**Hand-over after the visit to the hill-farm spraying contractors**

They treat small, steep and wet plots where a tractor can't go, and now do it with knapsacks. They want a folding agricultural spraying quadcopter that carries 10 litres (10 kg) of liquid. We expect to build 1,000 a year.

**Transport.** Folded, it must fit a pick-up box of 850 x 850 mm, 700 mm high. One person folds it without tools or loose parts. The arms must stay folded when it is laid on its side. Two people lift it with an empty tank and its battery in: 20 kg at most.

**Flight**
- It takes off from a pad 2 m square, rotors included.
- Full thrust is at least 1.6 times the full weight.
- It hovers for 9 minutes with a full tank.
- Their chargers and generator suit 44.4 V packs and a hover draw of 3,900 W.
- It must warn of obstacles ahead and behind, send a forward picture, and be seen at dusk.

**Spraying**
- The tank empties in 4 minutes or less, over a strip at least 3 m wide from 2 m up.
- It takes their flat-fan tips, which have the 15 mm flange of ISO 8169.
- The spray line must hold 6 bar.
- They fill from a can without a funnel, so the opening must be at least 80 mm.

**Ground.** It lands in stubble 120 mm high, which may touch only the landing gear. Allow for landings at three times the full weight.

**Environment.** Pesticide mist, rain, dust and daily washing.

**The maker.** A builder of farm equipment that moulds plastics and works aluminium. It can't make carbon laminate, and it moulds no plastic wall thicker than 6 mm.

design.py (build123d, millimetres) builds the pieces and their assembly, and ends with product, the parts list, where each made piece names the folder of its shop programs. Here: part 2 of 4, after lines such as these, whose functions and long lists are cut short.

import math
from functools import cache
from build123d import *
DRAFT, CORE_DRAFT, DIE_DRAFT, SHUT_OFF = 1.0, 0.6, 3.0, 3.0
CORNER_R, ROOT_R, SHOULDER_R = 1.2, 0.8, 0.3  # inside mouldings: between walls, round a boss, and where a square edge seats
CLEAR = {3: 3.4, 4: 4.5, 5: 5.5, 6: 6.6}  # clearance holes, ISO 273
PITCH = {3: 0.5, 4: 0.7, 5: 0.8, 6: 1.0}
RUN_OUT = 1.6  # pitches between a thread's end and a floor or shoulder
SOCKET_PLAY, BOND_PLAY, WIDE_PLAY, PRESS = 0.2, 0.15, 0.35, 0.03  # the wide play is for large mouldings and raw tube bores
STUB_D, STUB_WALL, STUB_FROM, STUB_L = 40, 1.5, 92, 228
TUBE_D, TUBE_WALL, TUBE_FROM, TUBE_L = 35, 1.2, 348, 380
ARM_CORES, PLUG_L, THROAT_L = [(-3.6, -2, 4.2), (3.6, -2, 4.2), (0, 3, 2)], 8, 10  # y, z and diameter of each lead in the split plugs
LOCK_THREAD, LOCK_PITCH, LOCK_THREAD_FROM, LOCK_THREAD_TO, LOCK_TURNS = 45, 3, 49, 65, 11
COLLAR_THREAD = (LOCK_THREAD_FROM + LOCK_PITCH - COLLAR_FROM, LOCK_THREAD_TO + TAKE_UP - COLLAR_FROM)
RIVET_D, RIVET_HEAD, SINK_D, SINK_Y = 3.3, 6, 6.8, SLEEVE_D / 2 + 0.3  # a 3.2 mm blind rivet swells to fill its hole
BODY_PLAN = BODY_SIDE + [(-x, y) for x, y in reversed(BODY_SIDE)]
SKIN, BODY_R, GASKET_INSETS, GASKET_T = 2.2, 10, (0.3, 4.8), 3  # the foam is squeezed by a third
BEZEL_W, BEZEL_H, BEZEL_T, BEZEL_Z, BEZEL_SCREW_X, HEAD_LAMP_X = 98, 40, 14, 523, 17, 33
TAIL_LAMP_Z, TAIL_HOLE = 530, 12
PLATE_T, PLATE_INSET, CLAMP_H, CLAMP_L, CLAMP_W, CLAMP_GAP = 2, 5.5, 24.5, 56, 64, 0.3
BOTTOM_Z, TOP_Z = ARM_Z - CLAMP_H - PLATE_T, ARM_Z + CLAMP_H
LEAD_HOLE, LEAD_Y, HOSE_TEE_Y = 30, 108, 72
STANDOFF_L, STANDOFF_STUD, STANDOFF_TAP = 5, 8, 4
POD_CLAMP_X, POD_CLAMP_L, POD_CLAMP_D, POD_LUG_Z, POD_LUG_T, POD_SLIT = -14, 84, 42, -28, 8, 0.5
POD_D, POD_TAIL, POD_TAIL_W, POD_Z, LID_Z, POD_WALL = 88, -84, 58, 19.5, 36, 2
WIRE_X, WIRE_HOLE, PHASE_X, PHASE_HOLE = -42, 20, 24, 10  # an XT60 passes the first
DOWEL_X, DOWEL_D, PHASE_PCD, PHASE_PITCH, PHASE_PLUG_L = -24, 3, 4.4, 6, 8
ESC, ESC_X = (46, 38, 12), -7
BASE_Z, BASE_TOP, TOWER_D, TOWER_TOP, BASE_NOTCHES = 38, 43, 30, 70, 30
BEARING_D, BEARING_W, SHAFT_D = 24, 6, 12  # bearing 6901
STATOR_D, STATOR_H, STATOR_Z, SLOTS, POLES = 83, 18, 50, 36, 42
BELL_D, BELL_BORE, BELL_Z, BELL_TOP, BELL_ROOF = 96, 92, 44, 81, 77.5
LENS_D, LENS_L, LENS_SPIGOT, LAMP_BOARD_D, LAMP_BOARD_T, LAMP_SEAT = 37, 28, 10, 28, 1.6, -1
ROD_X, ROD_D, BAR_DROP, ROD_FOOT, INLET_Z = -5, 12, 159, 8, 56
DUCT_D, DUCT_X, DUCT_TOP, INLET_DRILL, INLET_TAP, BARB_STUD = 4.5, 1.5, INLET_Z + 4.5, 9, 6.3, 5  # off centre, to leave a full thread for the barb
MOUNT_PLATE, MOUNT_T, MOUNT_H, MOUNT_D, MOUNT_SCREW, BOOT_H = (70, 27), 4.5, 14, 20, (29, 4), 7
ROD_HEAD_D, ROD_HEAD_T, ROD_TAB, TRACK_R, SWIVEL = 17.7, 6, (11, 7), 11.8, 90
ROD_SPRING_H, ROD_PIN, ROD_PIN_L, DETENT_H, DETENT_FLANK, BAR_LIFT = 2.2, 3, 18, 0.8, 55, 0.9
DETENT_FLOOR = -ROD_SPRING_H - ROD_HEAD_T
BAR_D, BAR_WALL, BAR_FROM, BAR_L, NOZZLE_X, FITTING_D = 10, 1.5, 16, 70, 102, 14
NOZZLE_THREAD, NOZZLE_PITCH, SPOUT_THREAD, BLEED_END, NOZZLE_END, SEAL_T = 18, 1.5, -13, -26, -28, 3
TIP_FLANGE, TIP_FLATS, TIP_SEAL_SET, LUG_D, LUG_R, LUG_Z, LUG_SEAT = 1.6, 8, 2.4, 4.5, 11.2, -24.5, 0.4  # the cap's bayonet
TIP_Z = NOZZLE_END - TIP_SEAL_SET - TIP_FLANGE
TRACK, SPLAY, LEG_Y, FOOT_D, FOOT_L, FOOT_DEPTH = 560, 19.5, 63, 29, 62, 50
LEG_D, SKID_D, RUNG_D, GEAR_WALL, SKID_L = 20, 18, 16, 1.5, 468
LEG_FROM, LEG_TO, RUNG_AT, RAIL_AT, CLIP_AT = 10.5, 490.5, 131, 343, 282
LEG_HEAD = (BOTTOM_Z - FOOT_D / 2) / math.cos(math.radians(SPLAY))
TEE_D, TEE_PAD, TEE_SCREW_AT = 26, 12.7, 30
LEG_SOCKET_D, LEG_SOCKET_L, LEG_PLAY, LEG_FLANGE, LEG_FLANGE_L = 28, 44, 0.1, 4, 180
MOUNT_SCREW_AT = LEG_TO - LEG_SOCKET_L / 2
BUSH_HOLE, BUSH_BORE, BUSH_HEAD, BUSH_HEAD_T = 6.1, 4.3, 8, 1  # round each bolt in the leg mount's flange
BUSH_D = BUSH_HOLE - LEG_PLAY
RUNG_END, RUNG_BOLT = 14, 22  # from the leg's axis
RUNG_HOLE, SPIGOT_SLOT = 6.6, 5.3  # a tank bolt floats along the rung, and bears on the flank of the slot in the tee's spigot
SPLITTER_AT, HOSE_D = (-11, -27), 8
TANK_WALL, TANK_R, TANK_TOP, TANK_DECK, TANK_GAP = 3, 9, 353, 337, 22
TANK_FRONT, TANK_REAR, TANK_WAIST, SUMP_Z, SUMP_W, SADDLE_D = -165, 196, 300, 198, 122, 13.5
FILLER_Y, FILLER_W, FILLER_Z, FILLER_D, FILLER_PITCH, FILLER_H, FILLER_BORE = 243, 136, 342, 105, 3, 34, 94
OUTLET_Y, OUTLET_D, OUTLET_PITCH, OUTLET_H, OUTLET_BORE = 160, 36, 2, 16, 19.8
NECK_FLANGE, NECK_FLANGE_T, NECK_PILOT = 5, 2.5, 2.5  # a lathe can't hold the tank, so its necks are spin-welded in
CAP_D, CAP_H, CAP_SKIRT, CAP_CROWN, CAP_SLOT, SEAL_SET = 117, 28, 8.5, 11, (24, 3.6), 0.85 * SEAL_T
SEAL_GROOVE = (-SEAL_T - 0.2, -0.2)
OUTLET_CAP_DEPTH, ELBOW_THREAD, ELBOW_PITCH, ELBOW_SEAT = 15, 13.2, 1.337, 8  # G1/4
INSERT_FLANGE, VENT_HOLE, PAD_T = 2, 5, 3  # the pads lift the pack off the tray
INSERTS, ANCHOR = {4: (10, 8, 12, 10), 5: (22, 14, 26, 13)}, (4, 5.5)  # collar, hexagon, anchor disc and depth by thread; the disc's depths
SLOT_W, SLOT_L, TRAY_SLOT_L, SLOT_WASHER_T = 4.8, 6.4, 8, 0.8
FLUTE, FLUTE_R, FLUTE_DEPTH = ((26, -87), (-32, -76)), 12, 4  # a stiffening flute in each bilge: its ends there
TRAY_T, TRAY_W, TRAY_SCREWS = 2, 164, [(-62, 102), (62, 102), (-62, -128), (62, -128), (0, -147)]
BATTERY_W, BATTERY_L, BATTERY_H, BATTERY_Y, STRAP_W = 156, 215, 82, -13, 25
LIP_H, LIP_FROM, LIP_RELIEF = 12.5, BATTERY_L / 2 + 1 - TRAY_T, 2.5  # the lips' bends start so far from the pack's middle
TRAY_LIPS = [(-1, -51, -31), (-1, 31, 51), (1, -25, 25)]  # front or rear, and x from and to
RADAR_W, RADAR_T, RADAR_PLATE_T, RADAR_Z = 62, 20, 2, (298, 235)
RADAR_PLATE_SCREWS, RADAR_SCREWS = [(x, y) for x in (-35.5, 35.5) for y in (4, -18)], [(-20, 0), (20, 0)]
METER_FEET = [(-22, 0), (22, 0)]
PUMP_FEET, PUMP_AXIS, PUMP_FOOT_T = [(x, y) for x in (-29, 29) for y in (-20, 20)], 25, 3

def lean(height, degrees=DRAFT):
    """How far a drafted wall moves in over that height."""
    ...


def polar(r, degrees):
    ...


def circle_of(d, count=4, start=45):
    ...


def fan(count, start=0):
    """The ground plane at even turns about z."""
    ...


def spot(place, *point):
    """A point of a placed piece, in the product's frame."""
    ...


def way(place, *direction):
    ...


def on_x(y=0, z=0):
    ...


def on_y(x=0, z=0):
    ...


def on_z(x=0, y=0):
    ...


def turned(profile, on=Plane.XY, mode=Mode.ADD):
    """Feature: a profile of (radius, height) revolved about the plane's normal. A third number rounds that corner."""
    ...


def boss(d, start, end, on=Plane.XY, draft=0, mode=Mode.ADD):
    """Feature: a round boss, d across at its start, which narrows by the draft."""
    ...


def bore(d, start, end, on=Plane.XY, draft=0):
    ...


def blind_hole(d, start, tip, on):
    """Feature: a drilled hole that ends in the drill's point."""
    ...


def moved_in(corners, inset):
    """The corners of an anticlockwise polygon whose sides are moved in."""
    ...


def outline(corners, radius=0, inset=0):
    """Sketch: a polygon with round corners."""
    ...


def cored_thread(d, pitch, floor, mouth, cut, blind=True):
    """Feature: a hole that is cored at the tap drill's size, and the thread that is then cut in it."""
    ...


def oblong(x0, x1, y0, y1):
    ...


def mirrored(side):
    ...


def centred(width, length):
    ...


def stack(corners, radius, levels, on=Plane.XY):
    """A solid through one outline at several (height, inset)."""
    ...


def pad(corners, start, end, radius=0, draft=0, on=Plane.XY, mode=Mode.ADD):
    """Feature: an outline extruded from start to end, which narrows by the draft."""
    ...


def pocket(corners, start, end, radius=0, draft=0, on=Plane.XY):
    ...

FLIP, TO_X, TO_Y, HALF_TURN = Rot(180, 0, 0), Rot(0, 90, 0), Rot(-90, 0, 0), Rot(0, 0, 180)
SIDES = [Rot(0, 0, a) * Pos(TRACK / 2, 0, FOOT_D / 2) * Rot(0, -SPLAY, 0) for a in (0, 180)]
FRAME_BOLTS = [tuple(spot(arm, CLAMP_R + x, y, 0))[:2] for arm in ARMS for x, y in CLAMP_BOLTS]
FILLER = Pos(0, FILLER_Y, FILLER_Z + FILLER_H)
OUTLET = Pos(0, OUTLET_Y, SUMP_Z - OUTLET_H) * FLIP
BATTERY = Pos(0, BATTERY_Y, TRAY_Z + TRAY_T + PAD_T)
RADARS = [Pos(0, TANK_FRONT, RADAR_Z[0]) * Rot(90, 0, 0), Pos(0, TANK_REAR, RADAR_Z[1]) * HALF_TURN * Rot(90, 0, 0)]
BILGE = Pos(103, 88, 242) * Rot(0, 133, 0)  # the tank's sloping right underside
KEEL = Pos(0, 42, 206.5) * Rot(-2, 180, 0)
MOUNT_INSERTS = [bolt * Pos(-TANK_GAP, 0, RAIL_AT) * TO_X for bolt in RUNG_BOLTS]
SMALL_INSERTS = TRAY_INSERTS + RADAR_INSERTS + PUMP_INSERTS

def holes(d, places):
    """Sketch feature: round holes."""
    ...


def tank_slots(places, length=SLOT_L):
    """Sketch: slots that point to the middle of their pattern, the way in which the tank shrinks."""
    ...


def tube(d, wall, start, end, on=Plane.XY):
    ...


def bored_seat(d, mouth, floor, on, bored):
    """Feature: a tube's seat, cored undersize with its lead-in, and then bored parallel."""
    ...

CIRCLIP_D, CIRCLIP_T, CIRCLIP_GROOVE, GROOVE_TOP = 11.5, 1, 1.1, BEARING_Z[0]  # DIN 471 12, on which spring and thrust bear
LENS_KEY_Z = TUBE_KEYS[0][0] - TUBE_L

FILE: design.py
def make_lamp_lens(drilled=True):
    r, plug, seat = LENS_D / 2, (TUBE_D - WIDE_PLAY) / 2 - TUBE_WALL, (LAMP_BOARD_D + WIDE_PLAY) / 2
    with BuildPart() as lens:
        turned([(seat + 0.1, -LENS_SPIGOT), (plug - 0.1, -LENS_SPIGOT), (plug, 0, SHOULDER_R), (r, 0), (r - 0.04, 3), (r - 2.2, 3, CORNER_R),
                (r - 2.6, LENS_L - 7), (r - 6, LENS_L - 2), (9, LENS_L - 2, CORNER_R), (8, LENS_L), (4, LENS_L), (3, LENS_L - 1.5, CORNER_R),
                (0, LENS_L - 1.5), (0, LENS_L - 4), (r - 8, LENS_L - 4, CORNER_R), (seat - 1.4, LENS_L - 8, CORNER_R), (seat - 1, LAMP_SEAT),
                (seat, LAMP_SEAT, SHOULDER_R)])
        for turn in fan(12, 15):  # flutes that spread the light
            pad(oblong(r - 3.5, r - 0.2, -1.4, 1.4), 3, LENS_L - 7, 0, DRAFT, turn)
        if drilled:
            bore(CLEAR[3], 0, LENS_D, on_y(0, LENS_KEY_Z))
    return lens.part


def make_lamp_board():
    with BuildPart() as board:
        boss(LAMP_BOARD_D, 0, LAMP_BOARD_T)
    return board.part


# ---------------------------------------------------------------- spray bars

def detent_teeth(d, z):
    """Four V ridges that hang from that height, within that diameter."""
    with BuildPart() as teeth:
        for turn in fan(4, 45):
            pad(oblong(3, d, -1.2, 1.2), z, z - DETENT_H, 0, 90 - DETENT_FLANK, turn)
        boss(d, z, z - DETENT_H, draft=10, mode=Mode.INTERSECT)
    return teeth.part


def make_rod_mount():
    """The rod swivels in it, a quarter turn each way, so that the bar clears the tank when the arm is folded."""
    rod, depth = on_z(ROD_X - POD_CLAMP_X), -DETENT_FLOOR
    with BuildPart() as track:
        boss(2 * TRACK_R + 0.2, 0, -depth, rod, DRAFT)
        pocket(oblong(ROD_TAB[1] / 2 - 0.05, 20, -20, 20), -depth, 0, 0, CORE_DRAFT, rod)
    with BuildPart() as mount:
        pad(centred(*MOUNT_PLATE), 0, -MOUNT_T, 6, DRAFT)
        boss(MOUNT_PLATE[1] - 1, -MOUNT_T, BOOT_H - 3 - MOUNT_H, rod, DRAFT)
        boss(MOUNT_D, -MOUNT_T, -MOUNT_H, rod, DRAFT)
        tube_socket(ROD_D, -MOUNT_H, DETENT_FLOOR, rod)
        bore(ROD_HEAD_D + WIDE_PLAY, 0, DETENT_FLOOR, rod, CORE_DRAFT)
        add(track.part, mode=Mode.SUBTRACT)
        add(detent_teeth(ROD_HEAD_D, DETENT_FLOOR).moved(rod.location), mode=Mode.SUBTRACT)
        for s in (-1, 1):
            bore(CLEAR[3], 0, -MOUNT_T, on_z(s * MOUNT_SCREW[0], s * MOUNT_SCREW[1]))
    return mount.part


def make_rod_head(drilled=True):
    """Pinned on the rod, it ends the swivel with a tab. A spring of 48 N holds its teeth in the mount's notches,
    at 0 and 90 degrees, up to 1 N m. Its top is at z = 0."""
    with BuildPart() as head:
        boss(ROD_HEAD_D, 0, -ROD_HEAD_T, draft=CORE_DRAFT)
        pad(oblong(-ROD_TAB[0], 0, -ROD_TAB[1] / 2, ROD_TAB[1] / 2), 0, -ROD_HEAD_T, 0, CORE_DRAFT)
        add(detent_teeth(ROD_HEAD_D - 0.4, -ROD_HEAD_T))
        bore(ROD_D + BOND_PLAY, -ROD_HEAD_T - DETENT_H, 0, draft=-CORE_DRAFT)
        if drilled:
            bore(ROD_PIN, -ROD_D, ROD_D, on_x(0, -ROD_HEAD_T / 2))
    return head.part


def make_rod_boot():
    with BuildPart() as boot:
        boss(32, 0, BOOT_H, draft=2)
        fillet(boot.edges().sort_by(Axis.Z)[-1], 2)
        bore(MOUNT_D - 1.4, 0, BOOT_H - 3)
        bore(ROD_D - 0.6, 0, BOOT_H)
    return boot.part


ROD_HEAD_Z = BAR_DROP + POD_LUG_Z - ROD_SPRING_H
ROD_TOP, ROD_PIN_Z = ROD_HEAD_Z - 0.4, ROD_HEAD_Z - ROD_HEAD_T / 2


def make_drop_rod():
    with BuildPart() as rod:
        boss(ROD_D, ROD_FOOT, ROD_TOP)
        blind_hole(DUCT_D, ROD_FOOT, DUCT_TOP, on_z(DUCT_X))
        bore(5, -ROD_D / 2, INLET_TAP - ROD_D / 2, on_x(0, INLET_Z))
        blind_hole(5 - PITCH[5], -ROD_D / 2, INLET_DRILL - ROD_D / 2, on_x(0, INLET_Z))
        bore(ROD_PIN, -ROD_D, ROD_D, on_x(0, ROD_PIN_Z))
    return rod.part


def make_bar_tube():
    with BuildPart() as bar:
        tube(BAR_D, BAR_WALL, 0, BAR_L, on_x())
    return bar.part


def bar_core(mouth, floor, end=0):
    """The seat for a bar tube, and the passage behind it."""
    with BuildPart() as core:
        boss(BAR_D + BOND_PLAY + 2 * lean(mouth - floor, CORE_DRAFT), mouth, floor, on_x(), CORE_DRAFT)
        boss(7, floor, end, on_x(), CORE_DRAFT)
    return core.part


def spout(end):
    r = NOZZLE_THREAD / 2 - 0.02  # class 6g
    turned([(0, 0), (6, 0), (6, SPOUT_THREAD + 3), (r, SPOUT_THREAD), (r, end + 1), (r - 1, end), (0, end)])


def spout_bore(end):
    turned([(0, end), (5.7, end), (5.5, SPOUT_THREAD - 1.5), (3, SPOUT_THREAD + 1.5), (2.8, 0), (0, 0)], mode=Mode.SUBTRACT)


SPRAY_TEE_L, SPRAY_TEE_TOP, ROD_SOCKET_D, NOZZLE_MOUTH = 68, 22, 15.6, -32
NOZZLE_CORE = (NOZZLE_MOUTH, BAR_FROM + BAR_L - NOZZLE_X, 6)


def make_spray_tee():
    half = SPRAY_TEE_L / 2
    with BuildPart() as tee:
        boss(FITTING_D, -half, half, on_x())
        turned([(0, 0), (5.5, 0), (ROD_SOCKET_D / 2, ROD_FOOT - 2), (ROD_SOCKET_D / 2, SPRAY_TEE_TOP), (0, SPRAY_TEE_TOP)])
        spout(BLEED_END)
        for s in (-1, 1):
            add(bar_core(s * half, s * BAR_FROM), mode=Mode.SUBTRACT)
        spout_bore(BLEED_END)
        bore(ROD_D + BOND_PLAY, ROD_FOOT, SPRAY_TEE_TOP, draft=-CORE_DRAFT)
        turned([(0, 0), (2.2, 0), (2.3, 4.5), (4, ROD_FOOT), (0, ROD_FOOT)], mode=Mode.SUBTRACT)
    return tee.part


def make_nozzle_body():
    with BuildPart() as body:
        turned([(0, NOZZLE_MOUTH), (FITTING_D / 2, NOZZLE_MOUTH), (FITTING_D / 2, 7.5), (FITTING_D / 2 - 1.5, NOZZLE_THREAD / 2), (0, NOZZLE_THREAD / 2)],
               on_x())
        spout(NOZZLE_END)
        boss(LUG_D, -LUG_R, LUG_R, on_x(0, LUG_Z))
        add(bar_core(*NOZZLE_CORE), mode=Mode.SUBTRACT)
        spout_bore(NOZZLE_END)
    return body.part


BLEED_CAP_DEPTH, NOZZLE_CAP_DEPTH, NOZZLE_WING_Z, CAP_FLOOR = 17, 20, 13, 3
NOZZLE_CAP_BORE, LEDGE_Z = NOZZLE_THREAD + SOCKET_PLAY, LUG_Z + LUG_D / 2 - LUG_SEAT - TIP_Z


def make_bleed_cap(cut=True):
    """Loosened a turn, it lets the air out of the line. Its floor is at z = 0."""
    with BuildPart() as cap:
        turned([(0, -4), (7, -4), (11.7, 0.5), (12, BLEED_CAP_DEPTH), (0, BLEED_CAP_DEPTH)])
        for turn in fan(8):
            pad(oblong(10.5, 13.5, -1.9, 1.9), BLEED_CAP_DEPTH, 3, 1, DRAFT, turn)
        cored_thread(NOZZLE_THREAD, NOZZLE_PITCH, 0, BLEED_CAP_DEPTH, cut)
    return cap.part


def lug_track(z):
    """The outline of the arc in which a lug makes its quarter turn. It widens from the ledge down."""
    r, flare = NOZZLE_CAP_BORE / 2, lean(LEDGE_Z - z, SHUT_OFF)
    past = 17 + math.degrees(flare / (r - flare))
    inner, outer = ([(*polar(radius, a), z) for a in (-past, 45, 90 + past)] for radius in (r - flare, LUG_R + 0.45 + lean(LEDGE_Z - z, CORE_DRAFT)))
    return Wire([Edge.make_three_point_arc(*inner), Edge.make_line(inner[2], outer[2]), Edge.make_three_point_arc(*outer[::-1]), Edge.make_line(outer[0], inner[0])])


def lug_tracks():
    track = Solid.make_loft([lug_track(-CAP_FLOOR), lug_track(LEDGE_Z)], ruled=True)
    return [track, HALF_TURN * track]


def make_nozzle_cap():
    """A quarter-turn cap: the gasket holds the body's lugs in their seats, and the slot keys the tip. Its floor is at z = 0."""
    with BuildPart() as cap:
        turned([(0, -CAP_FLOOR), (12.8, -CAP_FLOOR), (13.5, -2), (13.7, NOZZLE_WING_Z), (13.6, NOZZLE_CAP_DEPTH - 1), (12.9, NOZZLE_CAP_DEPTH),
                (0, NOZZLE_CAP_DEPTH)])
        for k, turn in enumerate(fan(6)):
            pad(oblong(11, 15.5 if k % 3 else 19, -2.2, 2.2), NOZZLE_WING_Z, -0.5, 1.2, DRAFT, turn)
        bore(NOZZLE_CAP_BORE, 0, NOZZLE_CAP_DEPTH, fan(4)[1], -CORE_DRAFT)
        add(lug_tracks(), mode=Mode.SUBTRACT)
        pocket(centred(LUG_D + 0.9, 2 * LUG_R + 1), NOZZLE_CAP_DEPTH, LEDGE_Z, 0.8, DRAFT)
        bore(LUG_D, -LUG_R - 0.2, LUG_R + 0.2, on_x(0, LUG_Z - TIP_Z))
        pocket(centred(12.6, TIP_FLATS + 0.3), 0, -CAP_FLOOR, 1.5, DRAFT)
    return cap.part


def flat_seal(outside, inside=0):
    with BuildPart() as seal:
        boss(outside, 0, SEAL_T)
        if inside:
            bore(inside, 0, SEAL_T)
    return seal.part


def make_bleed_seal():
    return flat_seal(NOZZLE_THREAD - NOZZLE_PITCH + 0.5)  # tight in its cap


# ---------------------------------------------------------------- landing gear

LEG_HOLES = (TEE_SCREW_AT, RUNG_AT, RAIL_AT, MOUNT_SCREW_AT)


def make_leg():
    with BuildPart() as leg:
        tube(LEG_D, GEAR_WALL, LEG_FROM, LEG_TO)
        for z in LEG_HOLES:
            bore(CLEAR[3], -LEG_D, LEG_D, on_x(0, z))
    return leg.part


def make_skid():
    with BuildPart() as skid:
        tube(SKID_D, GEAR_WALL, -SKID_L / 2, SKID_L / 2, on_y())
        for y in (-LEG_Y, LEG_Y):
            bore(CLEAR[3], -SKID_D, SKID_D, on_x(y))
    return skid.part


def make_rung():
    with BuildPart() as rung:
        tube(RUNG_D, GEAR_WALL, RUNG_END - LEG_Y, LEG_Y - RUNG_END, on_y())
        for s in (-1, 1):
            bore(RUNG_HOLE, -RUNG_D, RUNG_D, on_x(s * (LEG_Y - RUNG_BOLT)))
    return rung.part


def tube_socket(d, mouth, floor, on=Plane.XY):
    """Feature: a cored seat for a tube, with its play at the floor and a lead-in at the mouth."""
    r, inward = (d + SOCKET_PLAY) / 2, math.copysign(0.6, floor - mouth)
    wide = r + lean(mouth - floor, CORE_DRAFT)
    turned([(0, mouth), (wide + 0.6, mouth), (wide, mouth + inward), (r, floor), (0, floor)], on, Mode.SUBTRACT)


def screw_lands(z):
    """Feature: a flat for the head and one for the nut of a cross screw."""
    for s in (-1, 1):
        boss(9, 0, s * TEE_PAD, on_x(0, z), 2)
        bore(9, s * TEE_PAD, s * TEE_D, on_x(0, z))


SKID_TEE_L, SKID_TEE_H, RUNG_TEE_L, RUNG_SPIGOT = 36, 42, 30, 32


def make_skid_tee(pierced=True):
    half = SKID_TEE_L / 2
    with BuildPart() as tee:
        boss(TEE_D - 1, -half, half, Plane.ZX)
        turned([(0, 0), (10, 0), (TEE_D / 2, LEG_FROM + 1), (TEE_D / 2, SKID_TEE_H), (0, SKID_TEE_H)], Plane.XY.rotated((0, 0, 90)))
        for z in (0, TEE_SCREW_AT):
            screw_lands(z)
        for mouth in (-half, half):
            tube_socket(SKID_D, mouth, 0, Plane.ZX)
        tube_socket(LEG_D, SKID_TEE_H, LEG_FROM)
        for z in (0, TEE_SCREW_AT) if pierced else ():
            bore(CLEAR[3], -TEE_D, TEE_D, on_x(0, z))
    return tee.part


def make_rung_tee(pierced=True):
    half, plug = RUNG_TEE_L / 2, (RUNG_D - WIDE_PLAY) / 2 - GEAR_WALL
    with BuildPart() as tee:
        boss(TEE_D, -half, half, Plane.XY.rotated((0, 0, -90)))
        turned([(0, 0), (RUNG_D / 2 + 1, 0), (RUNG_D / 2 + 1, RUNG_END), (plug, RUNG_END), (plug, RUNG_SPIGOT - 1), (plug - 0.6, RUNG_SPIGOT),
                (0, RUNG_SPIGOT)], Plane.ZX)
        screw_lands(0)
        for mouth in (-half, half):
            tube_socket(LEG_D, mouth, 0)
        bore(7.2, RUNG_SPIGOT, RUNG_END, Plane.ZX, CORE_DRAFT)
        if pierced:
            bore(CLEAR[3], -TEE_D, TEE_D, on_x())
            with BuildSketch(on_x(RUNG_BOLT)):
                SlotOverall(RUNG_HOLE, SPIGOT_SLOT)
            extrude(amount=TEE_D, both=True, mode=Mode.SUBTRACT)
    return tee.part


LEG_MOUNT_FACE = Plane.XY.rotated((0, SPLAY, 0))  # level in the product; the piece's z runs along the legs


def make_leg_mount(drilled=True):
    mouth, floor, screw = LEG_TO - LEG_SOCKET_L - LEG_HEAD, LEG_TO - LEG_HEAD, MOUNT_SCREW_AT - LEG_HEAD
    with BuildPart() as mount:
        pad(oblong(-33, 10.8, -LEG_FLANGE_L / 2, LEG_FLANGE_L / 2), 16, -12, 9, DRAFT)
        split(bisect_by=LEG_MOUNT_FACE.offset(-LEG_FLANGE), keep=Keep.TOP)
        pad(oblong(-1.5, 1.5, -LEG_Y, LEG_Y), 2, -14, 0, DRAFT)
        for y in (-LEG_Y, LEG_Y):
            boss(LEG_SOCKET_D + 2 * lean(6 - screw, CORE_DRAFT), 6, mouth, on_z(0, y), CORE_DRAFT)
            pad(oblong(-31, -8, y - 1.5, y + 1.5), 12, -10, 0, DRAFT)
        split(bisect_by=LEG_MOUNT_FACE, keep=Keep.BOTTOM)
        for y in (-LEG_Y, LEG_Y):
            bored_seat(LEG_D + LEG_PLAY, mouth, floor, on_z(0, y), drilled)
            bore(LEG_D - 1.5, floor, 10, on_z(0, y), DRAFT)
        if drilled:
            for y in (-LEG_Y, LEG_Y):
                bore(CLEAR[3], -TEE_D, TEE_D, on_x(y, screw))
            for place in LEG_MOUNT_BOLTS:
                bore(BUSH_HOLE, 1, -LEG_FLANGE - 1, Plane(place))
    return mount.part


LEG_MOUNT_BOLTS = [(SIDES[0] * Pos(0, 0, LEG_HEAD)).inverse() * Pos(x, y, BOTTOM_Z) for x, y in FRAME_BOLTS if x > abs(y) - 1]


def make_leg_mount_bush():
    """It leads the bolt's preload past the nylon into the bottom plate. Its head holds the flange, at z = 0."""
    with BuildPart() as bush:
        boss(BUSH_HEAD, -BUSH_HEAD_T, 0)
        boss(BUSH_D, 0, LEG_FLANGE)
        bore(BUSH_BORE, -BUSH_HEAD_T, LEG_FLANGE)
    return bush.part


def make_foot():
    """Its mouth is at z = 0."""
    r = FOOT_D / 2
    with BuildPart() as foot:
        turned([(0, 0), (r - 3, 0), (r, 28), (r, FOOT_L), (0, FOOT_L)])
        fillet(foot.edges().sort_by(Axis.Z)[-1], 9)
        for z in (32, 46):
            turned(oblong(r - 1, r + 1, z, z + 2), mode=Mode.SUBTRACT)
        bore(SKID_D - 1, 0, FOOT_DEPTH)
    return foot.part


CLIP_H, CLIP_LUG, CLIP_SCREW_X, SPLITTER_D = 8, 5, -17, 16


def make_hose_clip(drilled=True):
    """A slit collar that a screw clamps on the leg, and a pair of jaws that take the hose splitter."""
    reach, half = math.hypot(*SPLITTER_AT), CLIP_H / 2
    with BuildPart() as clip:
        pad(oblong(LEG_D / 2, reach - SPLITTER_D / 2, -2, 2), -half, half, 0, CORE_DRAFT)
        pad(oblong(CLIP_SCREW_X - 4, -LEG_D / 2, -CLIP_LUG, CLIP_LUG), -half, half, 1, CORE_DRAFT)  # lugs
        for x, d in ((0, LEG_D), (reach, SPLITTER_D)):
            boss(d + 5, -half, half, on_z(x), CORE_DRAFT)
            bore(d + 0.05, half, -half, on_z(x))
        pocket(oblong(CLIP_SCREW_X - 5, 0, -0.8, 0.8), half, -half, 0, CORE_DRAFT)
        pocket(oblong(reach, reach + SPLITTER_D, 0.7 - SPLITTER_D / 2, SPLITTER_D / 2 - 0.7), half, -half, 0, CORE_DRAFT)
        if drilled:
            bore(CLEAR[3], -CLIP_LUG, CLIP_LUG, on_y(CLIP_SCREW_X))
    return clip.part


# ---------------------------------------------------------------- tank

def facet(a, b, c):
    """The plane through three corners, anticlockwise as seen from outside."""
    return Plane(a, z_dir=(Vector(b) - Vector(a)).cross(Vector(c) - Vector(a)))


def both_sides(*planes):
    return [Plane((s * p.origin.X, p.origin.Y, p.origin.Z), z_dir=(s * p.z_dir.X, p.z_dir.Y, p.z_dir.Z)) for p in planes for s in (1, -1)]


TANK_FACETS = [
    Plane.XY.offset(TANK_TOP), Plane(RADARS[0]), Plane((0, 184, 0), z_dir=(0, 1, 0)),
    facet((0, TANK_FRONT, 254), (0, 0, 208), (50, 0, 208)),  # the floor falls to the sump
    Plane(KEEL), Plane((0, 186, 340), z_dir=(0, 1, 1)),
    *both_sides(Plane(MOUNT_INSERTS[0]), Plane(BILGE),
                facet((62, -167, 298), (156, -131, 298), (156, -131, 353)),  # front cheek
                facet((156, -136, 296), (51, -165, 254), (73, 0, 208)),  # under the cheek
                facet((150, 96, 298), (68, 182, 298), (68, 182, 353)))]  # rear cheek
FILLER_HOLE, FILLER_SEAT = FILLER_BORE + 2 * NECK_PILOT + SOCKET_PLAY, FILLER * Pos(0, 0, -FILLER_H)
OUTLET_HOLE, OUTLET_SEAT = OUTLET_BORE + 2 * NECK_PILOT + SOCKET_PLAY, OUTLET * Pos(0, 0, -OUTLET_H)
TANK_INSERTS = [(5, place) for place in MOUNT_INSERTS] + [(4, place) for place in SMALL_INSERTS]
FILLER_SLOPE = facet((0, 180, 228), (0, 311, 316), (50, 180, 228))


def rounded(core, planes, inset):
    """What the planes leave of the core, with every edge rounded; inset is measured from the tank's outside."""
    for plane in planes:
        core = core.split(plane.offset(-TANK_R), Keep.BOTTOM)
    return core.offset_3d([], TANK_R - inset, kind=Kind.ARC)


def bilge_flute(side, inset):
    """The round-ended bar that forms a flute."""
    a, b, out = (Vector(side * p.X, p.Y, p.Z) for p in (*(spot(BILGE, *end, FLUTE_R - FLUTE_DEPTH) for end in FLUTE), way(BILGE, 0, 0, 1)))
    along, out = (b - a).normalized() * (FLUTE_R + inset), out * (FLUTE_R + inset)
    ends = [Edge.make_three_point_arc(p + tip, p + (tip + out) / math.sqrt(2), p + out) for p, tip in ((a, -along), (b, along))]
    return Solid.revolve(Face(Wire([*ends, Edge.make_line(a + out, b + out), Edge.make_line(a - along, b + along)])), 360, Axis(a, along))


@cache
def tank_form(inset):
    """The tank's outside, or the room in it."""
    nose_r, side, rear = FILLER_W / 2 - TANK_R, SUMP_W / 2 - TANK_R, TANK_REAR - TANK_R
    sump = [(side - 5, 128), (side, rear - TANK_R), (side - TANK_R, rear)]
    with BuildPart() as nose:
        with BuildSketch(Plane.XY.offset(228 + TANK_R)):
            with BuildLine():
                Polyline((-nose_r, FILLER_Y), (-nose_r, 140), (nose_r, 140), (nose_r, FILLER_Y))
                ThreePointArc((nose_r, FILLER_Y), (0, FILLER_Y + nose_r), (-nose_r, FILLER_Y))
            make_face()
        extrude(amount=FILLER_Z - 228 - 2 * TANK_R)
    with BuildPart() as form:
        add(rounded(stack(centred(500, 500), 0, [(100, 0), (400, 0)]), TANK_FACETS, inset))
        add(rounded(nose.part.solid(), [FILLER_SLOPE], inset))
        add(rounded(stack(mirrored(sump), 0, [(SUMP_Z + TANK_R, 0), (280, 0)]), [], inset))
        wall = [(TRAY_W / 2 + 33, -185), (TRAY_W / 2 + 3, -142), (TRAY_W / 2 + 3, 114)]  # the battery's bay, which flares at its mouth
        add(stack(mirrored(wall), 8, [(TANK_DECK - inset, -0.58 * inset), (TANK_TOP + 4 - inset, -11.5 - 0.58 * inset)]), mode=Mode.SUBTRACT)
        recess = stack(oblong(-43.3, 43.3, TANK_REAR + 3.2, 320), 0, [(190, 0), (269, 0)])  # for the rear radar
        add(recess.offset_3d([], 3 + inset, kind=Kind.ARC), mode=Mode.SUBTRACT)
        for side in (1, -1):
            add(bilge_flute(side, inset), mode=Mode.SUBTRACT)
    return form.part


@cache
def insert_boss(d):
    """The wall where it closes over an insert."""
    r, tail, deep, shoulder = INSERTS[d][2] / 2 + TANK_WALL, d / 2 + 1.5 + TANK_WALL, INSERTS[d][3] + TANK_WALL, ANCHOR[1] + TANK_WALL
    with BuildPart() as skin:
        turned([(0, -1), (r + 0.6, -1), (r + 0.6, 0.2 - TANK_WALL), (r, -TANK_WALL - 1), (r, 1.3 - shoulder), (r - 1.3, -shoulder), (tail + 0.4, -shoulder),
                (tail, -shoulder - 0.4), (tail, 3 - deep), (tail - 1.3, 1.2 - deep), (tail - 3, -deep), (0, -deep)])
    return skin.part


def make_tank():
    """Its blind inserts are moulded in, so that only filler and outlet pierce the wall."""
    bosses, inserts = ([place * shape(d) for d, place in TANK_INSERTS] for shape in (insert_boss, insert_blank))
    with BuildPart() as tank:
        add(tank_form(0))
        add(tank_form(TANK_WALL), mode=Mode.SUBTRACT)
        add(bosses)
        add(inserts, mode=Mode.SUBTRACT)
        for d, seat in ((FILLER_HOLE, FILLER_SEAT), (OUTLET_HOLE, OUTLET_SEAT)):
            bore(d, 1, -TANK_WALL - 0.5, Plane(seat))
    return tank.part


def neck_outside(d, pitch, high):
    """From the rim, which passes under the cap's thread, to the weld flange."""
    rim, shoulder = d / 2 - 0.65 * pitch, SEAL_SET - RUN_OUT * pitch - 2.3
    return [(rim, 0), (rim, shoulder), (d / 2, shoulder - 1), (d / 2, NECK_FLANGE_T - high), (d / 2 + NECK_FLANGE, NECK_FLANGE_T - high),
            (d / 2 + NECK_FLANGE, -high)]


def tank_neck(d, pitch, high, inside):
    pilot, relief = inside / 2 + NECK_PILOT, NECK_FLANGE_T - high
    with BuildPart() as neck:
        turned(neck_outside(d, pitch, high) + [(pilot, -high), (pilot, -high - TANK_WALL), (inside / 2, -high - TANK_WALL), (inside / 2, 0)])
        turned(oblong(d / 2 - 0.65 * pitch, d, relief, relief + RUN_OUT * pitch), mode=Mode.SUBTRACT)
    return neck.part


def make_filler_neck():
    return tank_neck(FILLER_D, FILLER_PITCH, FILLER_H, FILLER_BORE)


def make_outlet_neck():
    return tank_neck(OUTLET_D, OUTLET_PITCH, OUTLET_H, OUTLET_BORE)


def cap_slot(side):
    """The slide that forms a drain slot in the cap's skirt."""
    return stack(centred(*CAP_SLOT), 1.6, [(side * (CAP_D / 2 + 1), 0), (side * (CAP_D / 2 - 8), lean(9))], on_x(0, 5 - CAP_H))


def make_filler_cap(cut=True):
    """Its floor is at z = 0. There the seal snaps into a groove behind the thread."""
    r, roof = CAP_D / 2, CAP_CROWN - CAP_FLOOR
    with BuildPart() as cap:
        turned([(0, CAP_SKIRT - CAP_H), (r - 4.2, CAP_SKIRT - CAP_H), (r - 4, -CAP_H), (r, -CAP_H), (r - 0.04, 2.5 - CAP_H), (r - 0.8, 2.5 - CAP_H),
                (r - 1, 10 - CAP_H), (r - 3.2, 11 - CAP_H), (r - 3.6, 6.5), (r - 5.6, 6.5), (r - 6, CAP_FLOOR), (15, CAP_FLOOR), (14, CAP_CROWN),
                (0, CAP_CROWN)])
        for turn in fan(6):  # ribs on the top, and lobes for the hand
            pad(oblong(13.5, r - 5, -1.4, 1.4), CAP_FLOOR - 1, 6.5, 0, 3, turn)
            pad(oblong(r - 6.8, r - 2, -7, 7), 10 - CAP_H, 7, 1.5, DRAFT, turn)
        cored_thread(FILLER_D, FILLER_PITCH, 0, CAP_SKIRT - CAP_H, cut)
        if cut:
            bore(FILLER_D, *SEAL_GROOVE)
        add([cap_slot(side) for side in (-1, 1)], mode=Mode.SUBTRACT)
        bore(24, 0, roof, draft=5)
        bore(VENT_HOLE, roof, CAP_CROWN)
    return cap.part


def make_filler_seal():
    return flat_seal(FILLER_D - 0.5, FILLER_BORE - 2)

def make_outlet_cap(cut=True):
    r = OUTLET_D / 2
    with BuildPart() as cap:
        turned([(0, -OUTLET_CAP_DEPTH), (r + 3, -OUTLET_CAP_DEPTH), (r + 2.7, 2), (r + 1.7, CAP_FLOOR), (10, CAP_FLOOR), (9.8, ELBOW_SEAT), (0, ELBOW_SEAT)])
        for turn in fan(12):
            pad(oblong(r + 1.5, r + 4.5, -1.8, 1.8), -OUTLET_CAP_DEPTH, 0, 0.8, DRAFT, turn)
        cored_thread(OUTLET_D, OUTLET_PITCH, 0, -OUTLET_CAP_DEPTH, cut)
        cored_thread(ELBOW_THREAD, ELBOW_PITCH, 0, ELBOW_SEAT, cut, blind=False)
    return cap.part


def make_outlet_seal():
    return flat_seal(OUTLET_D - OUTLET_PITCH + 0.5, OUTLET_BORE)  # tight in its cap


def tray_floor(tabs=0):
    """The tray's flat, with tabs of that length where the lips are bent up."""
    half, waist, notch = TRAY_W / 2, BATTERY_W / 2, STRAP_W / 2 + 1
    side = [(10, -158), (25, -136), (half, -136), (half, -notch - 6), (waist, -notch - 1), (waist, notch + 1), (half, notch + 6), (half, 110)]
    with BuildPart() as tray:
        with BuildSketch():
            add(outline(mirrored(side), 3))
            for s in (-1, 1):  # slots
                with Locations((s * 36, BATTERY_Y)):
                    with GridLocations(1, 20, 1, 9):
                        SlotOverall(60, 9, rotation=s * 25, mode=Mode.SUBTRACT)
            add(tank_slots(TRAY_SCREWS, TRAY_SLOT_L), mode=Mode.SUBTRACT)
            for s, x0, x1 in TRAY_LIPS:
                with Locations(((x0 + x1) / 2, BATTERY_Y + s * (LIP_FROM + 14))):
                    Rectangle(x1 - x0 + 2 * LIP_RELIEF, 32, mode=Mode.SUBTRACT)
                with Locations(((x0 + x1) / 2, BATTERY_Y + s * (LIP_FROM + tabs / 2 - 1))):
                    Rectangle(x1 - x0, tabs + 2)
        extrude(amount=TRAY_T)
    return tray.part


def make_battery_tray():
    """Its lips stand 7.5 mm up the pack's ends, and the strap keeps the pack down between them."""
    with BuildPart() as tray:
        add(tray_floor())
        for s, x0, x1 in TRAY_LIPS:
            y = BATTERY_Y + s * LIP_FROM
            root = Face(Wire.make_polygon([(x, y, z) for x, z in oblong(x0, x1, 0, TRAY_T)]))
            revolve(root, Axis((0, y, 2 * TRAY_T), (s, 0, 0)), 90)
            pad(oblong(x0, x1, *sorted((y + s * TRAY_T, y + 2 * s * TRAY_T))), 2 * TRAY_T, LIP_H)
    return tray.part


def make_radar_plate():
    with BuildPart() as plate:
        with BuildSketch():
            add(outline([(-51, -34), (51, -34), (38, 32), (-38, 32)], 4))
            add(tank_slots(RADAR_PLATE_SCREWS), mode=Mode.SUBTRACT)
            holes(CLEAR[3], RADAR_SCREWS)
        extrude(amount=RADAR_PLATE_T)
    return plate.part


def make_tank_saddle():
    reach = TANK_GAP - INSERT_FLANGE
    with BuildPart() as saddle:
        boss(SADDLE_D, 0, reach - 5.5, draft=DRAFT)
        boss(INSERTS[5][0], 0, 3.5, draft=DRAFT)
        pad(centred(INSERTS[5][0] - 1, 3), 0, reach - 5.5, 0, DRAFT)
        bore(RUNG_D, -10, 10, on_y(0, reach))
        bore(CLEAR[5] + 0.4, reach, 0, draft=CORE_DRAFT)
    return saddle.part


# ---------------------------------------------------------------- bought parts

def hex_socket(across, top, depth):
    pocket(circle_of(across / math.cos(math.pi / 6), 6, 0), top, top - depth)


def shank(d, length):
    return [(0, -length), (0.4 * d, -length), (d / 2, 0.12 * d - length), (d / 2, 0)]


@cache
def cap_screw(d, length):  # ISO 4762
    head, key = {3: (5.5, 2.5), 4: (7, 3), 5: (8.5, 4)}[d]
    with BuildPart() as screw:
        turned(shank(d, length) + [(head / 2, 0), (head / 2, 0.9 * d), (0.45 * head, d), (0, d)])
        hex_socket(key, d, 0.55 * d)
    return screw.part


@cache
def button_screw(d, length):  # ISO 7380
    head, key = {3: (5.7, 2), 4: (7.6, 2.5), 5: (9.5, 3), 6: (10.5, 4)}[d]
    with BuildPart() as screw:
        turned(shank(d, length) + [(head / 2, 0), (head / 2, 0.08 * d), (0.45 * head, 0.22 * d), (0.24 * head, 0.55 * d), (0, 0.55 * d)])
        hex_socket(key, 0.55 * d, 0.35 * d)
    return screw.part


@cache
def tapping_screw():  # 2.9 x 9.5
    with BuildPart() as screw:
        turned([(0, -9.5), (0.3, -9.5), (1.45, -7.2), (1.45, 0), (2.75, 0), (2.75, 1.4), (1.8, 2.4), (0, 2.4)])
    return screw.part


@cache
def blind_rivet(length, sunk=False):  # ISO 15977 and 15978; the swelled tail is left out
    r, head = RIVET_D / 2, RIVET_HEAD / 2
    top = [(r, r - head), (head, 0), (0, 0)] if sunk else [(r, 0), (head, 0), (head, 0.3), (r, 1), (0, 1)]
    with BuildPart() as rivet:
        turned([(0, -length), (r, -length)] + top)
        bore(1.8, 1, -1.5)
    return rivet.part


@cache
def locknut(d):  # ISO 10511, and ISO 7040 for M5
    across, high, top = {3: (5.5, 2.4, 4), 4: (7, 3.2, 5), 5: (8, 4.7, 6.2)}[d]
    with BuildPart() as nut:
        pad(circle_of(across / math.cos(math.pi / 6), 6, 0), 0, high)
        boss(0.94 * across, high, top, draft=15)
        bore(d, 0, top)
    return nut.part


@cache
def ring(inside, outside, high):
    with BuildPart() as part:
        tube(outside, (outside - inside) / 2, 0, high)
    return part.part


def slot_washer():  # ISO 7089 M4
    return ring(4.3, 9, SLOT_WASHER_T)


def spring_pin(d, length):  # ISO 8752
    return ring(0.6 * d, d + 2 * PRESS, length)


def bearing_ring(outer):  # the balls are drawn as one band on the inner ring
    band = oblong(7, 9.5, BEARING_W / 2 - 1.5, BEARING_W / 2 + 1.5)
    with BuildPart() as part:
        add(ring(15.9, BEARING_D, BEARING_W) if outer else ring(SHAFT_D, 15.8, BEARING_W))
        turned([(p.X, p.Y) for p in moved_in(band, -0.05 * outer)], mode=Mode.SUBTRACT if outer else Mode.ADD)
    return part.part


def make_circlip():  # DIN 471 12
    with BuildPart() as circlip:
        boss(CIRCLIP_D + 3, 0, CIRCLIP_T, on_z(-0.3))
        pad(oblong(5, 9, -3.6, 3.6), 0, CIRCLIP_T, 1)
        pocket(oblong(0, 10, -0.5, 0.5), 0, CIRCLIP_T)
        bore(CIRCLIP_D, 0, CIRCLIP_T)
        for y in (-2, 2):
            bore(1.7, 0, CIRCLIP_T, on_z(7.3, y))
    return circlip.part


@cache
def insert_blank(d):
    """The hexagon keeps it from turning in the wall, and the disc behind it from pulling out."""
    collar, across, disc, deep = INSERTS[d]
    with BuildPart() as insert:
        boss(collar, 0, INSERT_FLANGE)
        pad(circle_of(across / math.cos(math.pi / 6), 6, 0), 0, -ANCHOR[0])
        boss(disc, -ANCHOR[0], -ANCHOR[1])
        boss(d + 3, -ANCHOR[1], -deep)
        chamfer(insert.edges().sort_by(Axis.Z)[0], 1)
    return insert.part


def blind_insert(d):
    with BuildPart() as insert:
        add(insert_blank(d))
        bore(d, INSERT_FLANGE, 1.5 - INSERTS[d][3])
    return insert.part


@cache
def grommet(inside, hole, wall, flange, length):
    with BuildPart() as part:
        turned([(inside / 2, -wall - 2), (hole / 2 + 0.5, -wall - 2), (hole / 2 + 1.3, -wall), (hole / 2, -wall), (hole / 2, 0), (flange / 2, 0),
                (flange / 2, length - 2),
                (flange / 2 - 2, length), (inside / 2, length)])
    return part.part


def gripping_grommet(leads):
    """It is slit to each hole, and is closed round leads that have their plugs on."""
    with BuildPart() as relief:
        add(grommet(0, LEAD_HOLE, PLATE_T, LEAD_HOLE + 6, 7))
        for x, y, d in leads:
            bore(0.9 * d, 7, -PLATE_T - 2, on_z(x, y))
    return relief.part


def make_arm_plug():
    """Slit like the grommets, it seals the tube and anchors the leads on each side of their coil."""
    with BuildPart() as plug:
        boss(STUB_D - 2 * STUB_WALL + 0.4, 0, PLUG_L, on_x())
        chamfer(plug.edges().filter_by(GeomType.CIRCLE), 1)
        turned(oblong(8.5, 15.5, 3, PLUG_L), on_x(), Mode.SUBTRACT)
        for y, z, d in ARM_CORES:
            bore(0.9 * d, 0, PLUG_L, on_x(y, z))
    return plug.part


def make_phase_grommet():
    length = BASE_TOP - LID_Z + 0.5
    with BuildPart() as bush:
        boss(PHASE_HOLE + 3, 0, 1.5)
        boss(PHASE_HOLE + 0.2, 0, -length)
        for x, y in circle_of(PHASE_PCD, 3, 0):
            bore(2.5, 1.5, -length, on_z(x, y))
    return bush.part


def make_floor_seal():
    """It grips the bottom plate's edge, and the shell's wall squeezes its back by a fifth."""
    with BuildPart() as seal:
        extrude(outline(BODY_PLAN, BODY_R, PLATE_INSET - 2.9), PLATE_T)
        extrude(Pos(0, 0, -0.8) * outline(BODY_PLAN, BODY_R, PLATE_INSET - 0.9), PLATE_T + 1.6)
        extrude(outline(BODY_PLAN, BODY_R, PLATE_INSET), PLATE_T, mode=Mode.SUBTRACT)
        extrude(outline(BODY_PLAN, BODY_R, PLATE_INSET + 1.8), 2 * PLATE_T, both=True, mode=Mode.SUBTRACT)
    return seal.part


def make_dowel():  # ISO 2338
    with BuildPart() as dowel:
        boss(DOWEL_D, 0, 6)
        chamfer(dowel.edges().filter_by(GeomType.CIRCLE), 0.3)
    return dowel.part


def lead_bush(hole, length):
    with BuildPart() as bush:
        boss(hole + 3, 0, 1.5)
        boss(hole + 0.2, 0, -length)
        bore(hole - 2, 1.5, -length)
    return bush.part


def make_standoff():
    with BuildPart() as standoff:
        pad(circle_of(5.5 / math.cos(math.pi / 6), 6, 0), 0, STANDOFF_L)
        turned(shank(3, STANDOFF_STUD) + [(0, 0)])
        bore(3, STANDOFF_L, STANDOFF_L - STANDOFF_TAP)
    return standoff.part


def hose_tie(d, drop):
    """A cable tie round the tube, and through a spacer round the hose under it."""
    with BuildPart() as tie:
        pad(oblong(-1.2, 1.2, -drop, 0), -1.8, 1.8, on=on_x())
        for size, z in ((d, 0), (HOSE_D, -drop)):
            boss(size + 2, -1.8, 1.8, on_x(0, z))
            bore(size, -1.8, 1.8, on_x(0, z))
    return tie.part


def make_vent_valve():
    """It lets air into the tank, and no liquid out. The cap's roof lies above z = 0."""
    r = VENT_HOLE / 2
    with BuildPart() as valve:
        turned([(0.3, -7), (0.9, -7), (r, -1.2), (r + 2, -1.2), (r + 2, 0), (r + 0.2, 0), (r + 0.2, CAP_FLOOR), (r + 0.6, CAP_FLOOR), (r, CAP_FLOOR + 0.8),
                (1.2, CAP_FLOOR + 0.8), (1.2, -2)])
    return valve.part


def make_stator():
    r = STATOR_D / 2
    with BuildPart() as stator:
        with BuildSketch(Plane.XY.offset(STATOR_Z)):
            Circle(31)
            with PolarLocations(r - 6, SLOTS):
                Rectangle(12, 3)
            holes(9, circle_of(46, 10, 0))
            Circle(TOWER_D / 2 + 0.02, mode=Mode.SUBTRACT)
        extrude(amount=STATOR_H)
        with BuildSketch(Plane.XY.offset(STATOR_Z - 3)):  # windings
            with PolarLocations(r - 5.5, SLOTS):
                Rectangle(8, 5.2)
        extrude(amount=STATOR_H + 6)
    return stator.part


def make_magnet_ring():
    with BuildPart() as rotor:
        with BuildSketch(Plane.XY.offset(TOWER_TOP)):
            Circle(BELL_BORE / 2 - 0.03)
            Circle(BELL_BORE / 2 - 2, mode=Mode.SUBTRACT)
            with PolarLocations(STATOR_D / 2 + 1.7, POLES):
                Rectangle(2.4, 5)
        extrude(amount=STATOR_Z - TOWER_TOP - 2)
    return rotor.part


@cache
def housed_unit(width, length, high, sockets=True):
    """A cased electronic unit on its adhesive pad, with a keyed socket in each end."""
    with BuildPart() as unit:
        pad(centred(width, length), 0, high, 4)
        chamfer(unit.edges().group_by(Axis.Z)[-1], 1)
        for s in (-1, 1) if sockets else ():
            pocket([(-10, 4), (10, 4), (10, 8), (9, 9), (-9, 9), (-10, 8)], s * width / 2, s * (width / 2 - 2), on=on_x())
    return unit.part


PHASE_SOCKET, PHASE_POLES = Pos(0, ESC[1] / 2, ESC[2] / 2) * TO_Y, [(-PHASE_PITCH, 0), (0, 1), (PHASE_PITCH, 0)]


def make_speed_controller():
    with BuildPart() as controller:
        add(housed_unit(*ESC, False))
        for pole in PHASE_POLES:
            bore(3.5, 0, -6, Plane(PHASE_SOCKET * Pos(*pole)))
    return controller.part


def make_phase_plug():
    with BuildPart() as plug:
        pad(centred(20, 8), 0, PHASE_PLUG_L, 2)
        for pole in PHASE_POLES:
            boss(3.5 + PRESS, 0, -6, on_z(*pole))
    return plug.part


def make_motor_fuse():
    """A strip fuse, held by nuts on two posts that are soldered to the power board."""
    with BuildPart() as fuse:
        pad(centred(41, 11), 6, 7)
        pad(centred(17, 12), 3, 10, 2)
        for x in (-15, 15):
            boss(9, 0, 11, on_z(x))
    return fuse.part


def make_satellite_antenna():
    with BuildPart() as antenna:
        turned([(0, 0), (22, 0), (22, 9), (17, 13), (0, 14)])
    return antenna.part


def make_camera():
    with BuildPart() as camera:
        pad(centred(19, 19), 0, BEZEL_T - 2, 2)
        turned([(0, 0), (7, 0), (7, BEZEL_T + 2), (5.5, BEZEL_T + 2), (5, BEZEL_T + 0.5), (0, BEZEL_T + 1.5)])
    return camera.part


def make_head_lamp():
    with BuildPart() as lamp:
        turned([(0, 0), (10, 0), (10, BEZEL_T - 2), (8, BEZEL_T - 2), (8, BEZEL_T + 0.5), (5, BEZEL_T + 2), (0, BEZEL_T + 2.5)])
    return lamp.part


def make_tail_lamp():
    with BuildPart() as lamp:
        pad(centred(30, 25), 0, 3, 9)
        chamfer(lamp.edges().group_by(Axis.Z)[-1], 1)
        boss(TAIL_HOLE - 0.2, 0, -5)
    return lamp.part


def make_radar():
    with BuildPart() as radar:
        pad(centred(RADAR_W, RADAR_W), 0, RADAR_T, 4)
        fillet(radar.edges().group_by(Axis.Z)[-1], 2)
        boss(9, RADAR_W / 2, RADAR_W / 2 + 6, on_y(0, RADAR_T / 2), 12)
        for x, y in RADAR_SCREWS:
            bore(3, 0, 7, on_z(x, y))
    return radar.part


PUMP_PORTS, PUMP_FRONT, METER_AXIS, METER_L = ((12, 13), (8, 35)), -66, 14, 56


def make_pump():
    shaft = on_y(0, PUMP_AXIS)
    with BuildPart() as pump:
        pad(centred(70, 52), 0, PUMP_FOOT_T, 5)
        pad(centred(24, 48), 0, 10)
        boss(42, -18, 50, shaft)
        pad(oblong(-24, 24, -52, -18), 1, 47, 6)
        boss(14, 47, 52, on_z(0, -35))  # the bypass valve
        for x, z in PUMP_PORTS:
            boss(19, -52, PUMP_FRONT, on_y(x, z))
            bore(12, PUMP_FRONT, -54, on_y(x, z))
        extrude(tank_slots(PUMP_FEET), PUMP_FOOT_T, mode=Mode.SUBTRACT)  # it is ordered with a slotted foot
        bore(25, -10, 40, shaft)
        bore(6.05, -30, 50, shaft)
        bore(20, -32, -22, shaft)
    return pump.part


def make_pump_rotor():
    with BuildPart() as rotor:
        boss(24, -9.9, 39.9, on_y(0, PUMP_AXIS))
        boss(6, -29, 49, on_y(0, PUMP_AXIS))
        boss(15, -31, -23, on_y(1.5, PUMP_AXIS))  # the eccentric
    return rotor.part


def make_flow_meter():
    with BuildPart() as meter:
        pad(centred(56, 16), 0, PUMP_FOOT_T, 5)
        boss(32, 0, 24)
        boss(19, -METER_L / 2, METER_L / 2, on_y(0, METER_AXIS))
        bore(12, -METER_L / 2, METER_L / 2, on_y(0, METER_AXIS))
        extrude(tank_slots(METER_FEET), PUMP_FOOT_T, mode=Mode.SUBTRACT)  # it is ordered with a slotted foot
    return meter.part


def make_outlet_elbow():
    with BuildPart() as elbow:
        boss(11, -ELBOW_SEAT, -ELBOW_SEAT - 16)  # strainer
        boss(ELBOW_THREAD, -ELBOW_SEAT, 0)
        pad(circle_of(19.5, 6, 0), 0, 5)
        boss(17, 5, 25)
        boss(19, 0, 22, on_y(0, 16))
        bore(9, -ELBOW_SEAT - 16, 18)
        bore(12, 0, 22, on_y(0, 16))
    return elbow.part


BARB = Pos(0, 0, 5) * Rot(0, 72, 0)


def make_hose_barb():
    with BuildPart() as barb:
        boss(5, -BARB_STUD, 0)
        boss(8, 0, 9)
        boss(5.5, 0, 14, Plane(BARB))
        boss(9, 7, 14, Plane(BARB))  # the nut that clamps the hose
        bore(2.6, -BARB_STUD, 6.5)
        bore(3.2, 0, 14, Plane(BARB))
    return barb.part


def make_hose_splitter():
    with BuildPart() as splitter:
        boss(SPLITTER_D, -24, 6)
        boss(SPLITTER_D + 3, -CLIP_H / 2 - 0.1, -24)
        boss(17, 0, -20, on_x(0, -15))
        pad(centred(14, 26), CLIP_H / 2 + 0.1, 22, 6.5)
        bore(12, -20, 0, on_x(0, -15))
        bore(9, -15, 10)
        for y in (-6, 6):
            bore(HOSE_D, 22, 8, on_z(0, y))
    return splitter.part


def make_hose_tee():
    with BuildPart() as tee:
        boss(9, 0, -17)
        boss(13, -20, 20, on_x(9, -13))
        boss(12.6, 9, 29, on_y(0, -13))
        bore(HOSE_D, -20, 20, on_x(9, -13))
        bore(HOSE_D + 0.1, 9, 29, on_y(0, -13))
        bore(CLEAR[3], 0, -17)
        bore(6.6, -17, -21)
    return tee.part


def make_nozzle_tip():
    """The flange (15 mm, ISO 8169) has its underside at z = 0. The slit lies along the bar, so that the fan stands across the flight."""
    with BuildPart() as tip:
        turned([(0.4, -6), (4.5, -6), (6, -4.5), (6, 0), (7.5, 0), (7.5, TIP_FLANGE), (5, TIP_FLANGE), (5, 17), (3, 17), (3, -3), (0.4, -4.5)])
        pocket(centred(14, 1), -6, -5)
        for turn in fan(2):
            pocket(oblong(-7, 7, TIP_FLATS / 2, 7), -6, 0, on=turn)
    return tip.part


HANDLE_X, HANDLE_Z, HANDLE_W, PLUG_Z = 60, 40, 18, 69
PLUG_BODY, POLE_D, POLE_L, POLE_Y = (17, 33), 8, 14, 8
PLUG = BATTERY * Pos(-HANDLE_X - 12, -BATTERY_L / 2, PLUG_Z) * Rot(0, -90, 0)


def make_battery():
    x, y = BATTERY_W / 2, BATTERY_L / 2
    with BuildPart() as battery:
        pad(centred(BATTERY_W, BATTERY_L), 0, BATTERY_H, 6)
        chamfer(battery.edges().group_by(Axis.Z)[-1], 2)
        for s in (-1, 1):  # sunk panels between the corner guards
            pocket(oblong(-x + 24, x - 24, -BATTERY_H + 8, -8), s * y, s * (y - 2), 3, on=on_y())
            pocket(oblong(-y + 24, y - 24, HANDLE_Z + HANDLE_W + 3, BATTERY_H - 7), s * x, s * (x - 1.5), 2, on=on_x())
            pocket(oblong(-y + 24, y - 24, 8, HANDLE_Z - 3), s * x, s * (x - 1.5), 2, on=on_x())
            pad(oblong(s * HANDLE_X - 12, s * HANDLE_X + 12, -y - 16, -y + 4), HANDLE_Z + HANDLE_W, BATTERY_H - 3, 3)
        pocket(centred(BATTERY_W - 48, BATTERY_L - 48), BATTERY_H, BATTERY_H - 1.5, 4)
        pocket(oblong(-7, 7, 4 - y, 11 - y), BATTERY_H, BATTERY_H - 1, 2)  # charge lamp, button and two finger dents
        pocket(oblong(-7, 7, -18, -11), -y, 3 - y, 2, on=on_y())
        for s in (-1, 1):
            pocket(oblong(42, 50, 14, 34), s * x, s * (x - 4), 2, on=on_x())
        socket = BATTERY.inverse() * PLUG
        pocket(centred(*(size + 1 for size in PLUG_BODY)), 0, 10, 3, on=Plane(socket))
        for pole in (-POLE_Y, POLE_Y):
            bore(POLE_D, 0, -POLE_L, Plane(socket * Pos(0, pole, 0)))
    return battery.part


def make_battery_handle():
    x, y = BATTERY_W / 2, BATTERY_L / 2
    side = [(40, -y - 21), (x, -y - 2), (x, 70)]
    loop = mirrored(side) + [(0, -y - 26)]
    with BuildPart() as handle:
        with BuildSketch(Plane.XY.offset(HANDLE_Z)):
            add(outline(loop, 4, -2))
            add(outline(loop, 4), mode=Mode.SUBTRACT)
            add(outline(oblong(-x - 3, x + 3, 60, 80)), mode=Mode.SUBTRACT)
        extrude(amount=HANDLE_W)
    return handle.part


def make_battery_plug():
    with BuildPart() as plug:
        pad(centred(*PLUG_BODY), 0, 22, 3)
        for y in (-POLE_Y, POLE_Y):
            boss(POLE_D + PRESS, 0, -POLE_L, on_z(0, y))
    return plug.part


def make_battery_strap():
    wrapped = oblong(-BATTERY_W / 2, BATTERY_W / 2, -TRAY_T, PAD_T + BATTERY_H)
    with BuildPart() as strap:
        with BuildSketch(Plane.XZ):
            add(outline(wrapped, 0.5, -1.5))
            add(outline(wrapped), mode=Mode.SUBTRACT)
        extrude(amount=STRAP_W / 2, both=True)
    return strap.part


# ---------------------------------------------------------------- parts list, joints, leads and order of assembly

FOUR = (1, 2, 3, 4)
UP, DOWN = (0, 0, 1), (0, 0, -1)
NYLON, ALLOY, BLACK, RED, MILKY, ANODISED = "PA6-GF30", "aluminium 6061-T6", "#262626 plastic", "#e23b3b plastic", "#d6d6d6 plastic", "#232323 anodised"
STAINLESS, SPRING_STRIP = "stainless steel 304", "stainless spring steel 301"
LAMINATE = "phenolic laminate"
FRAME_SHEET = ALLOY
ARM_TUBING = ALLOY


def made(folder, material, finish, *threads):
    return {"folder": folder, "material": material, "finish": finish, **({"threads": list(threads)} if threads else {})}


def bought(name, grams, material="ABS", finish=BLACK, *threads):
    return {"bought": name, "grams": grams, "material": material, "finish": finish, **({"threads": list(threads)} if threads else {})}


def thread(male, d, pitch, start, end, on=Plane.XY):
    return {"male": male, "d": d, "pitch": pitch, "from": list(on.offset(start).origin), "to": list(on.offset(end).origin)}


PACK = "lithium polymer battery pack 12S 44.4 V 16 Ah with protection board, thermistor and handle"
PUMP_UNIT = "diaphragm pump 5 L/min with built-in 4 bar bypass valve, brushless motor and driver, 44.4 V 60 W"
MOTOR_KIT = "frameless outer-rotor motor 8318, 36 slots, 42 magnets, 100 rpm/V, 44.4 V 3000 W"
BEARING = "sealed ball bearing 6901-2RS C3, 12 x 24 x 6"
# Each rotor is balanced with its magnets in, by putty under the bell's roof. Blades are paired and trimmed at the tip to 10 g mm (G6.3)
# Every screw without a locknut is set with medium thread locker, and the blade bolts with a strong one
STANDARD = {
    "ISO7380 M3x5": ["Deck screw", "Board screw"], "ISO7380 M3x6": ["Canopy screw", "Key screw", "Radar screw"], "ISO7380 M3x8": ["Lid screw"],
    "ISO7380 M3x10": ["Rod mount screw"], "ISO7380 M3x35": ["Leg screw"], "ISO2338 3x6": ["Motor dowel"],
    "ISO7380 M3x16": ["Shell screw", "Clip screw"], "ISO7380 M3x30": ["Gear screw"], "ISO7380 M4x10": ["Tray screw", "Radar plate screw"],
    "ISO7380 M5x25": ["Rung bolt"],
    "ISO7380 M5x40": ["Tank bolt"], "ISO4762 M5x65": ["Hinge pin"], "ISO7380 M6x22": ["Blade bolt"], "ISO4762 M3x10": ["Hub screw"],
    "ISO4762 M3x25": ["Hose tee screw"], "ISO4762 M4x8": ["Pod screw"], "ISO4762 M4x12": ["Pump screw"], "ISO4762 M4x16": ["Pinch screw"],
    "ISO4762 M4x25": ["Motor screw"],
    "ISO4762 M4x60": ["Clamp bolt"], "ISO4762 M4x65": ["Leg mount bolt"], "TAPPING 2.9x9.5": ["Bezel screw"],
    "ISO10511 M3": ["Shell nut", "Standoff nut", "Gear nut", "Leg nut", "Hose tee nut", "Clip nut"], "ISO10511 M4": ["Clamp nut"],
    "ISO7040 M5": ["Hinge nut", "Rung nut"], "ISO7089 M4": ["Tray washer", "Pump washer"],
}
PIECES = {
    "Bottom plate": made("bottom_plate", FRAME_SHEET, ANODISED),
    "Top plate": made("top_plate", FRAME_SHEET, ANODISED),
    "Deck": made("deck", LAMINATE, BLACK),
    "Body shell": made("body_shell", "ASA", RED),
    "Canopy": made("canopy", "ASA", RED),
    "Canopy gasket": made("canopy_gasket", "foam", "#b02828 rubber"),
    "Bezel": made("bezel", "ASA", BLACK),
    "Power board": made("power_board", "FR4", "green"),
    "Arm clamp": made("arm_clamp", NYLON, BLACK),
    "Clamp spacer": made("clamp_spacer", ALLOY, "aluminium"),
    "Arm stub": made("arm_stub", ALLOY, ANODISED),
    "Arm tube": made("arm_tube", ARM_TUBING, ANODISED),
    "Hinge socket": made("hinge_socket", NYLON, BLACK),
    "Hinge sleeve": made("hinge_sleeve", NYLON, BLACK, thread(True, LOCK_THREAD, LOCK_PITCH, LOCK_THREAD_TO, LOCK_THREAD_FROM, on_x())),
    "Lock collar": made("lock_collar", NYLON, BLACK, thread(False, LOCK_THREAD, LOCK_PITCH, *COLLAR_THREAD)),
    "Pod clamp": made("pod_clamp", "aluminium A380", "#303030 paint"),
    "Pod": made("pod", "aluminium A380", "#262626 paint"),
    "Pod lid": made("pod_lid", "aluminium 5052-H32", ANODISED),
    "Motor base": made("motor_base", ALLOY, ANODISED),
    "Motor bell": made("motor_bell", ALLOY, ANODISED),
    "Motor shaft": made("motor_shaft", "stainless steel 303", "stainless steel"),
    "Propeller hub": made("prop_hub", ALLOY, ANODISED),
    "Propeller strap": made("prop_strap", ALLOY, ANODISED),
    "Pivot sleeve": made("pivot_sleeve", "stainless steel 303", "stainless steel"),
    "Blade": made("blade", NYLON, "#484848 plastic"),
    "Reverse blade": made("reverse_blade", NYLON, "#484848 plastic"),
    "Lamp lens": made("lamp_lens", "PC", "clear"),
    "Lamp board": made("lamp_board", "FR4", "white"),
    "Rod mount": made("rod_mount", NYLON, BLACK),
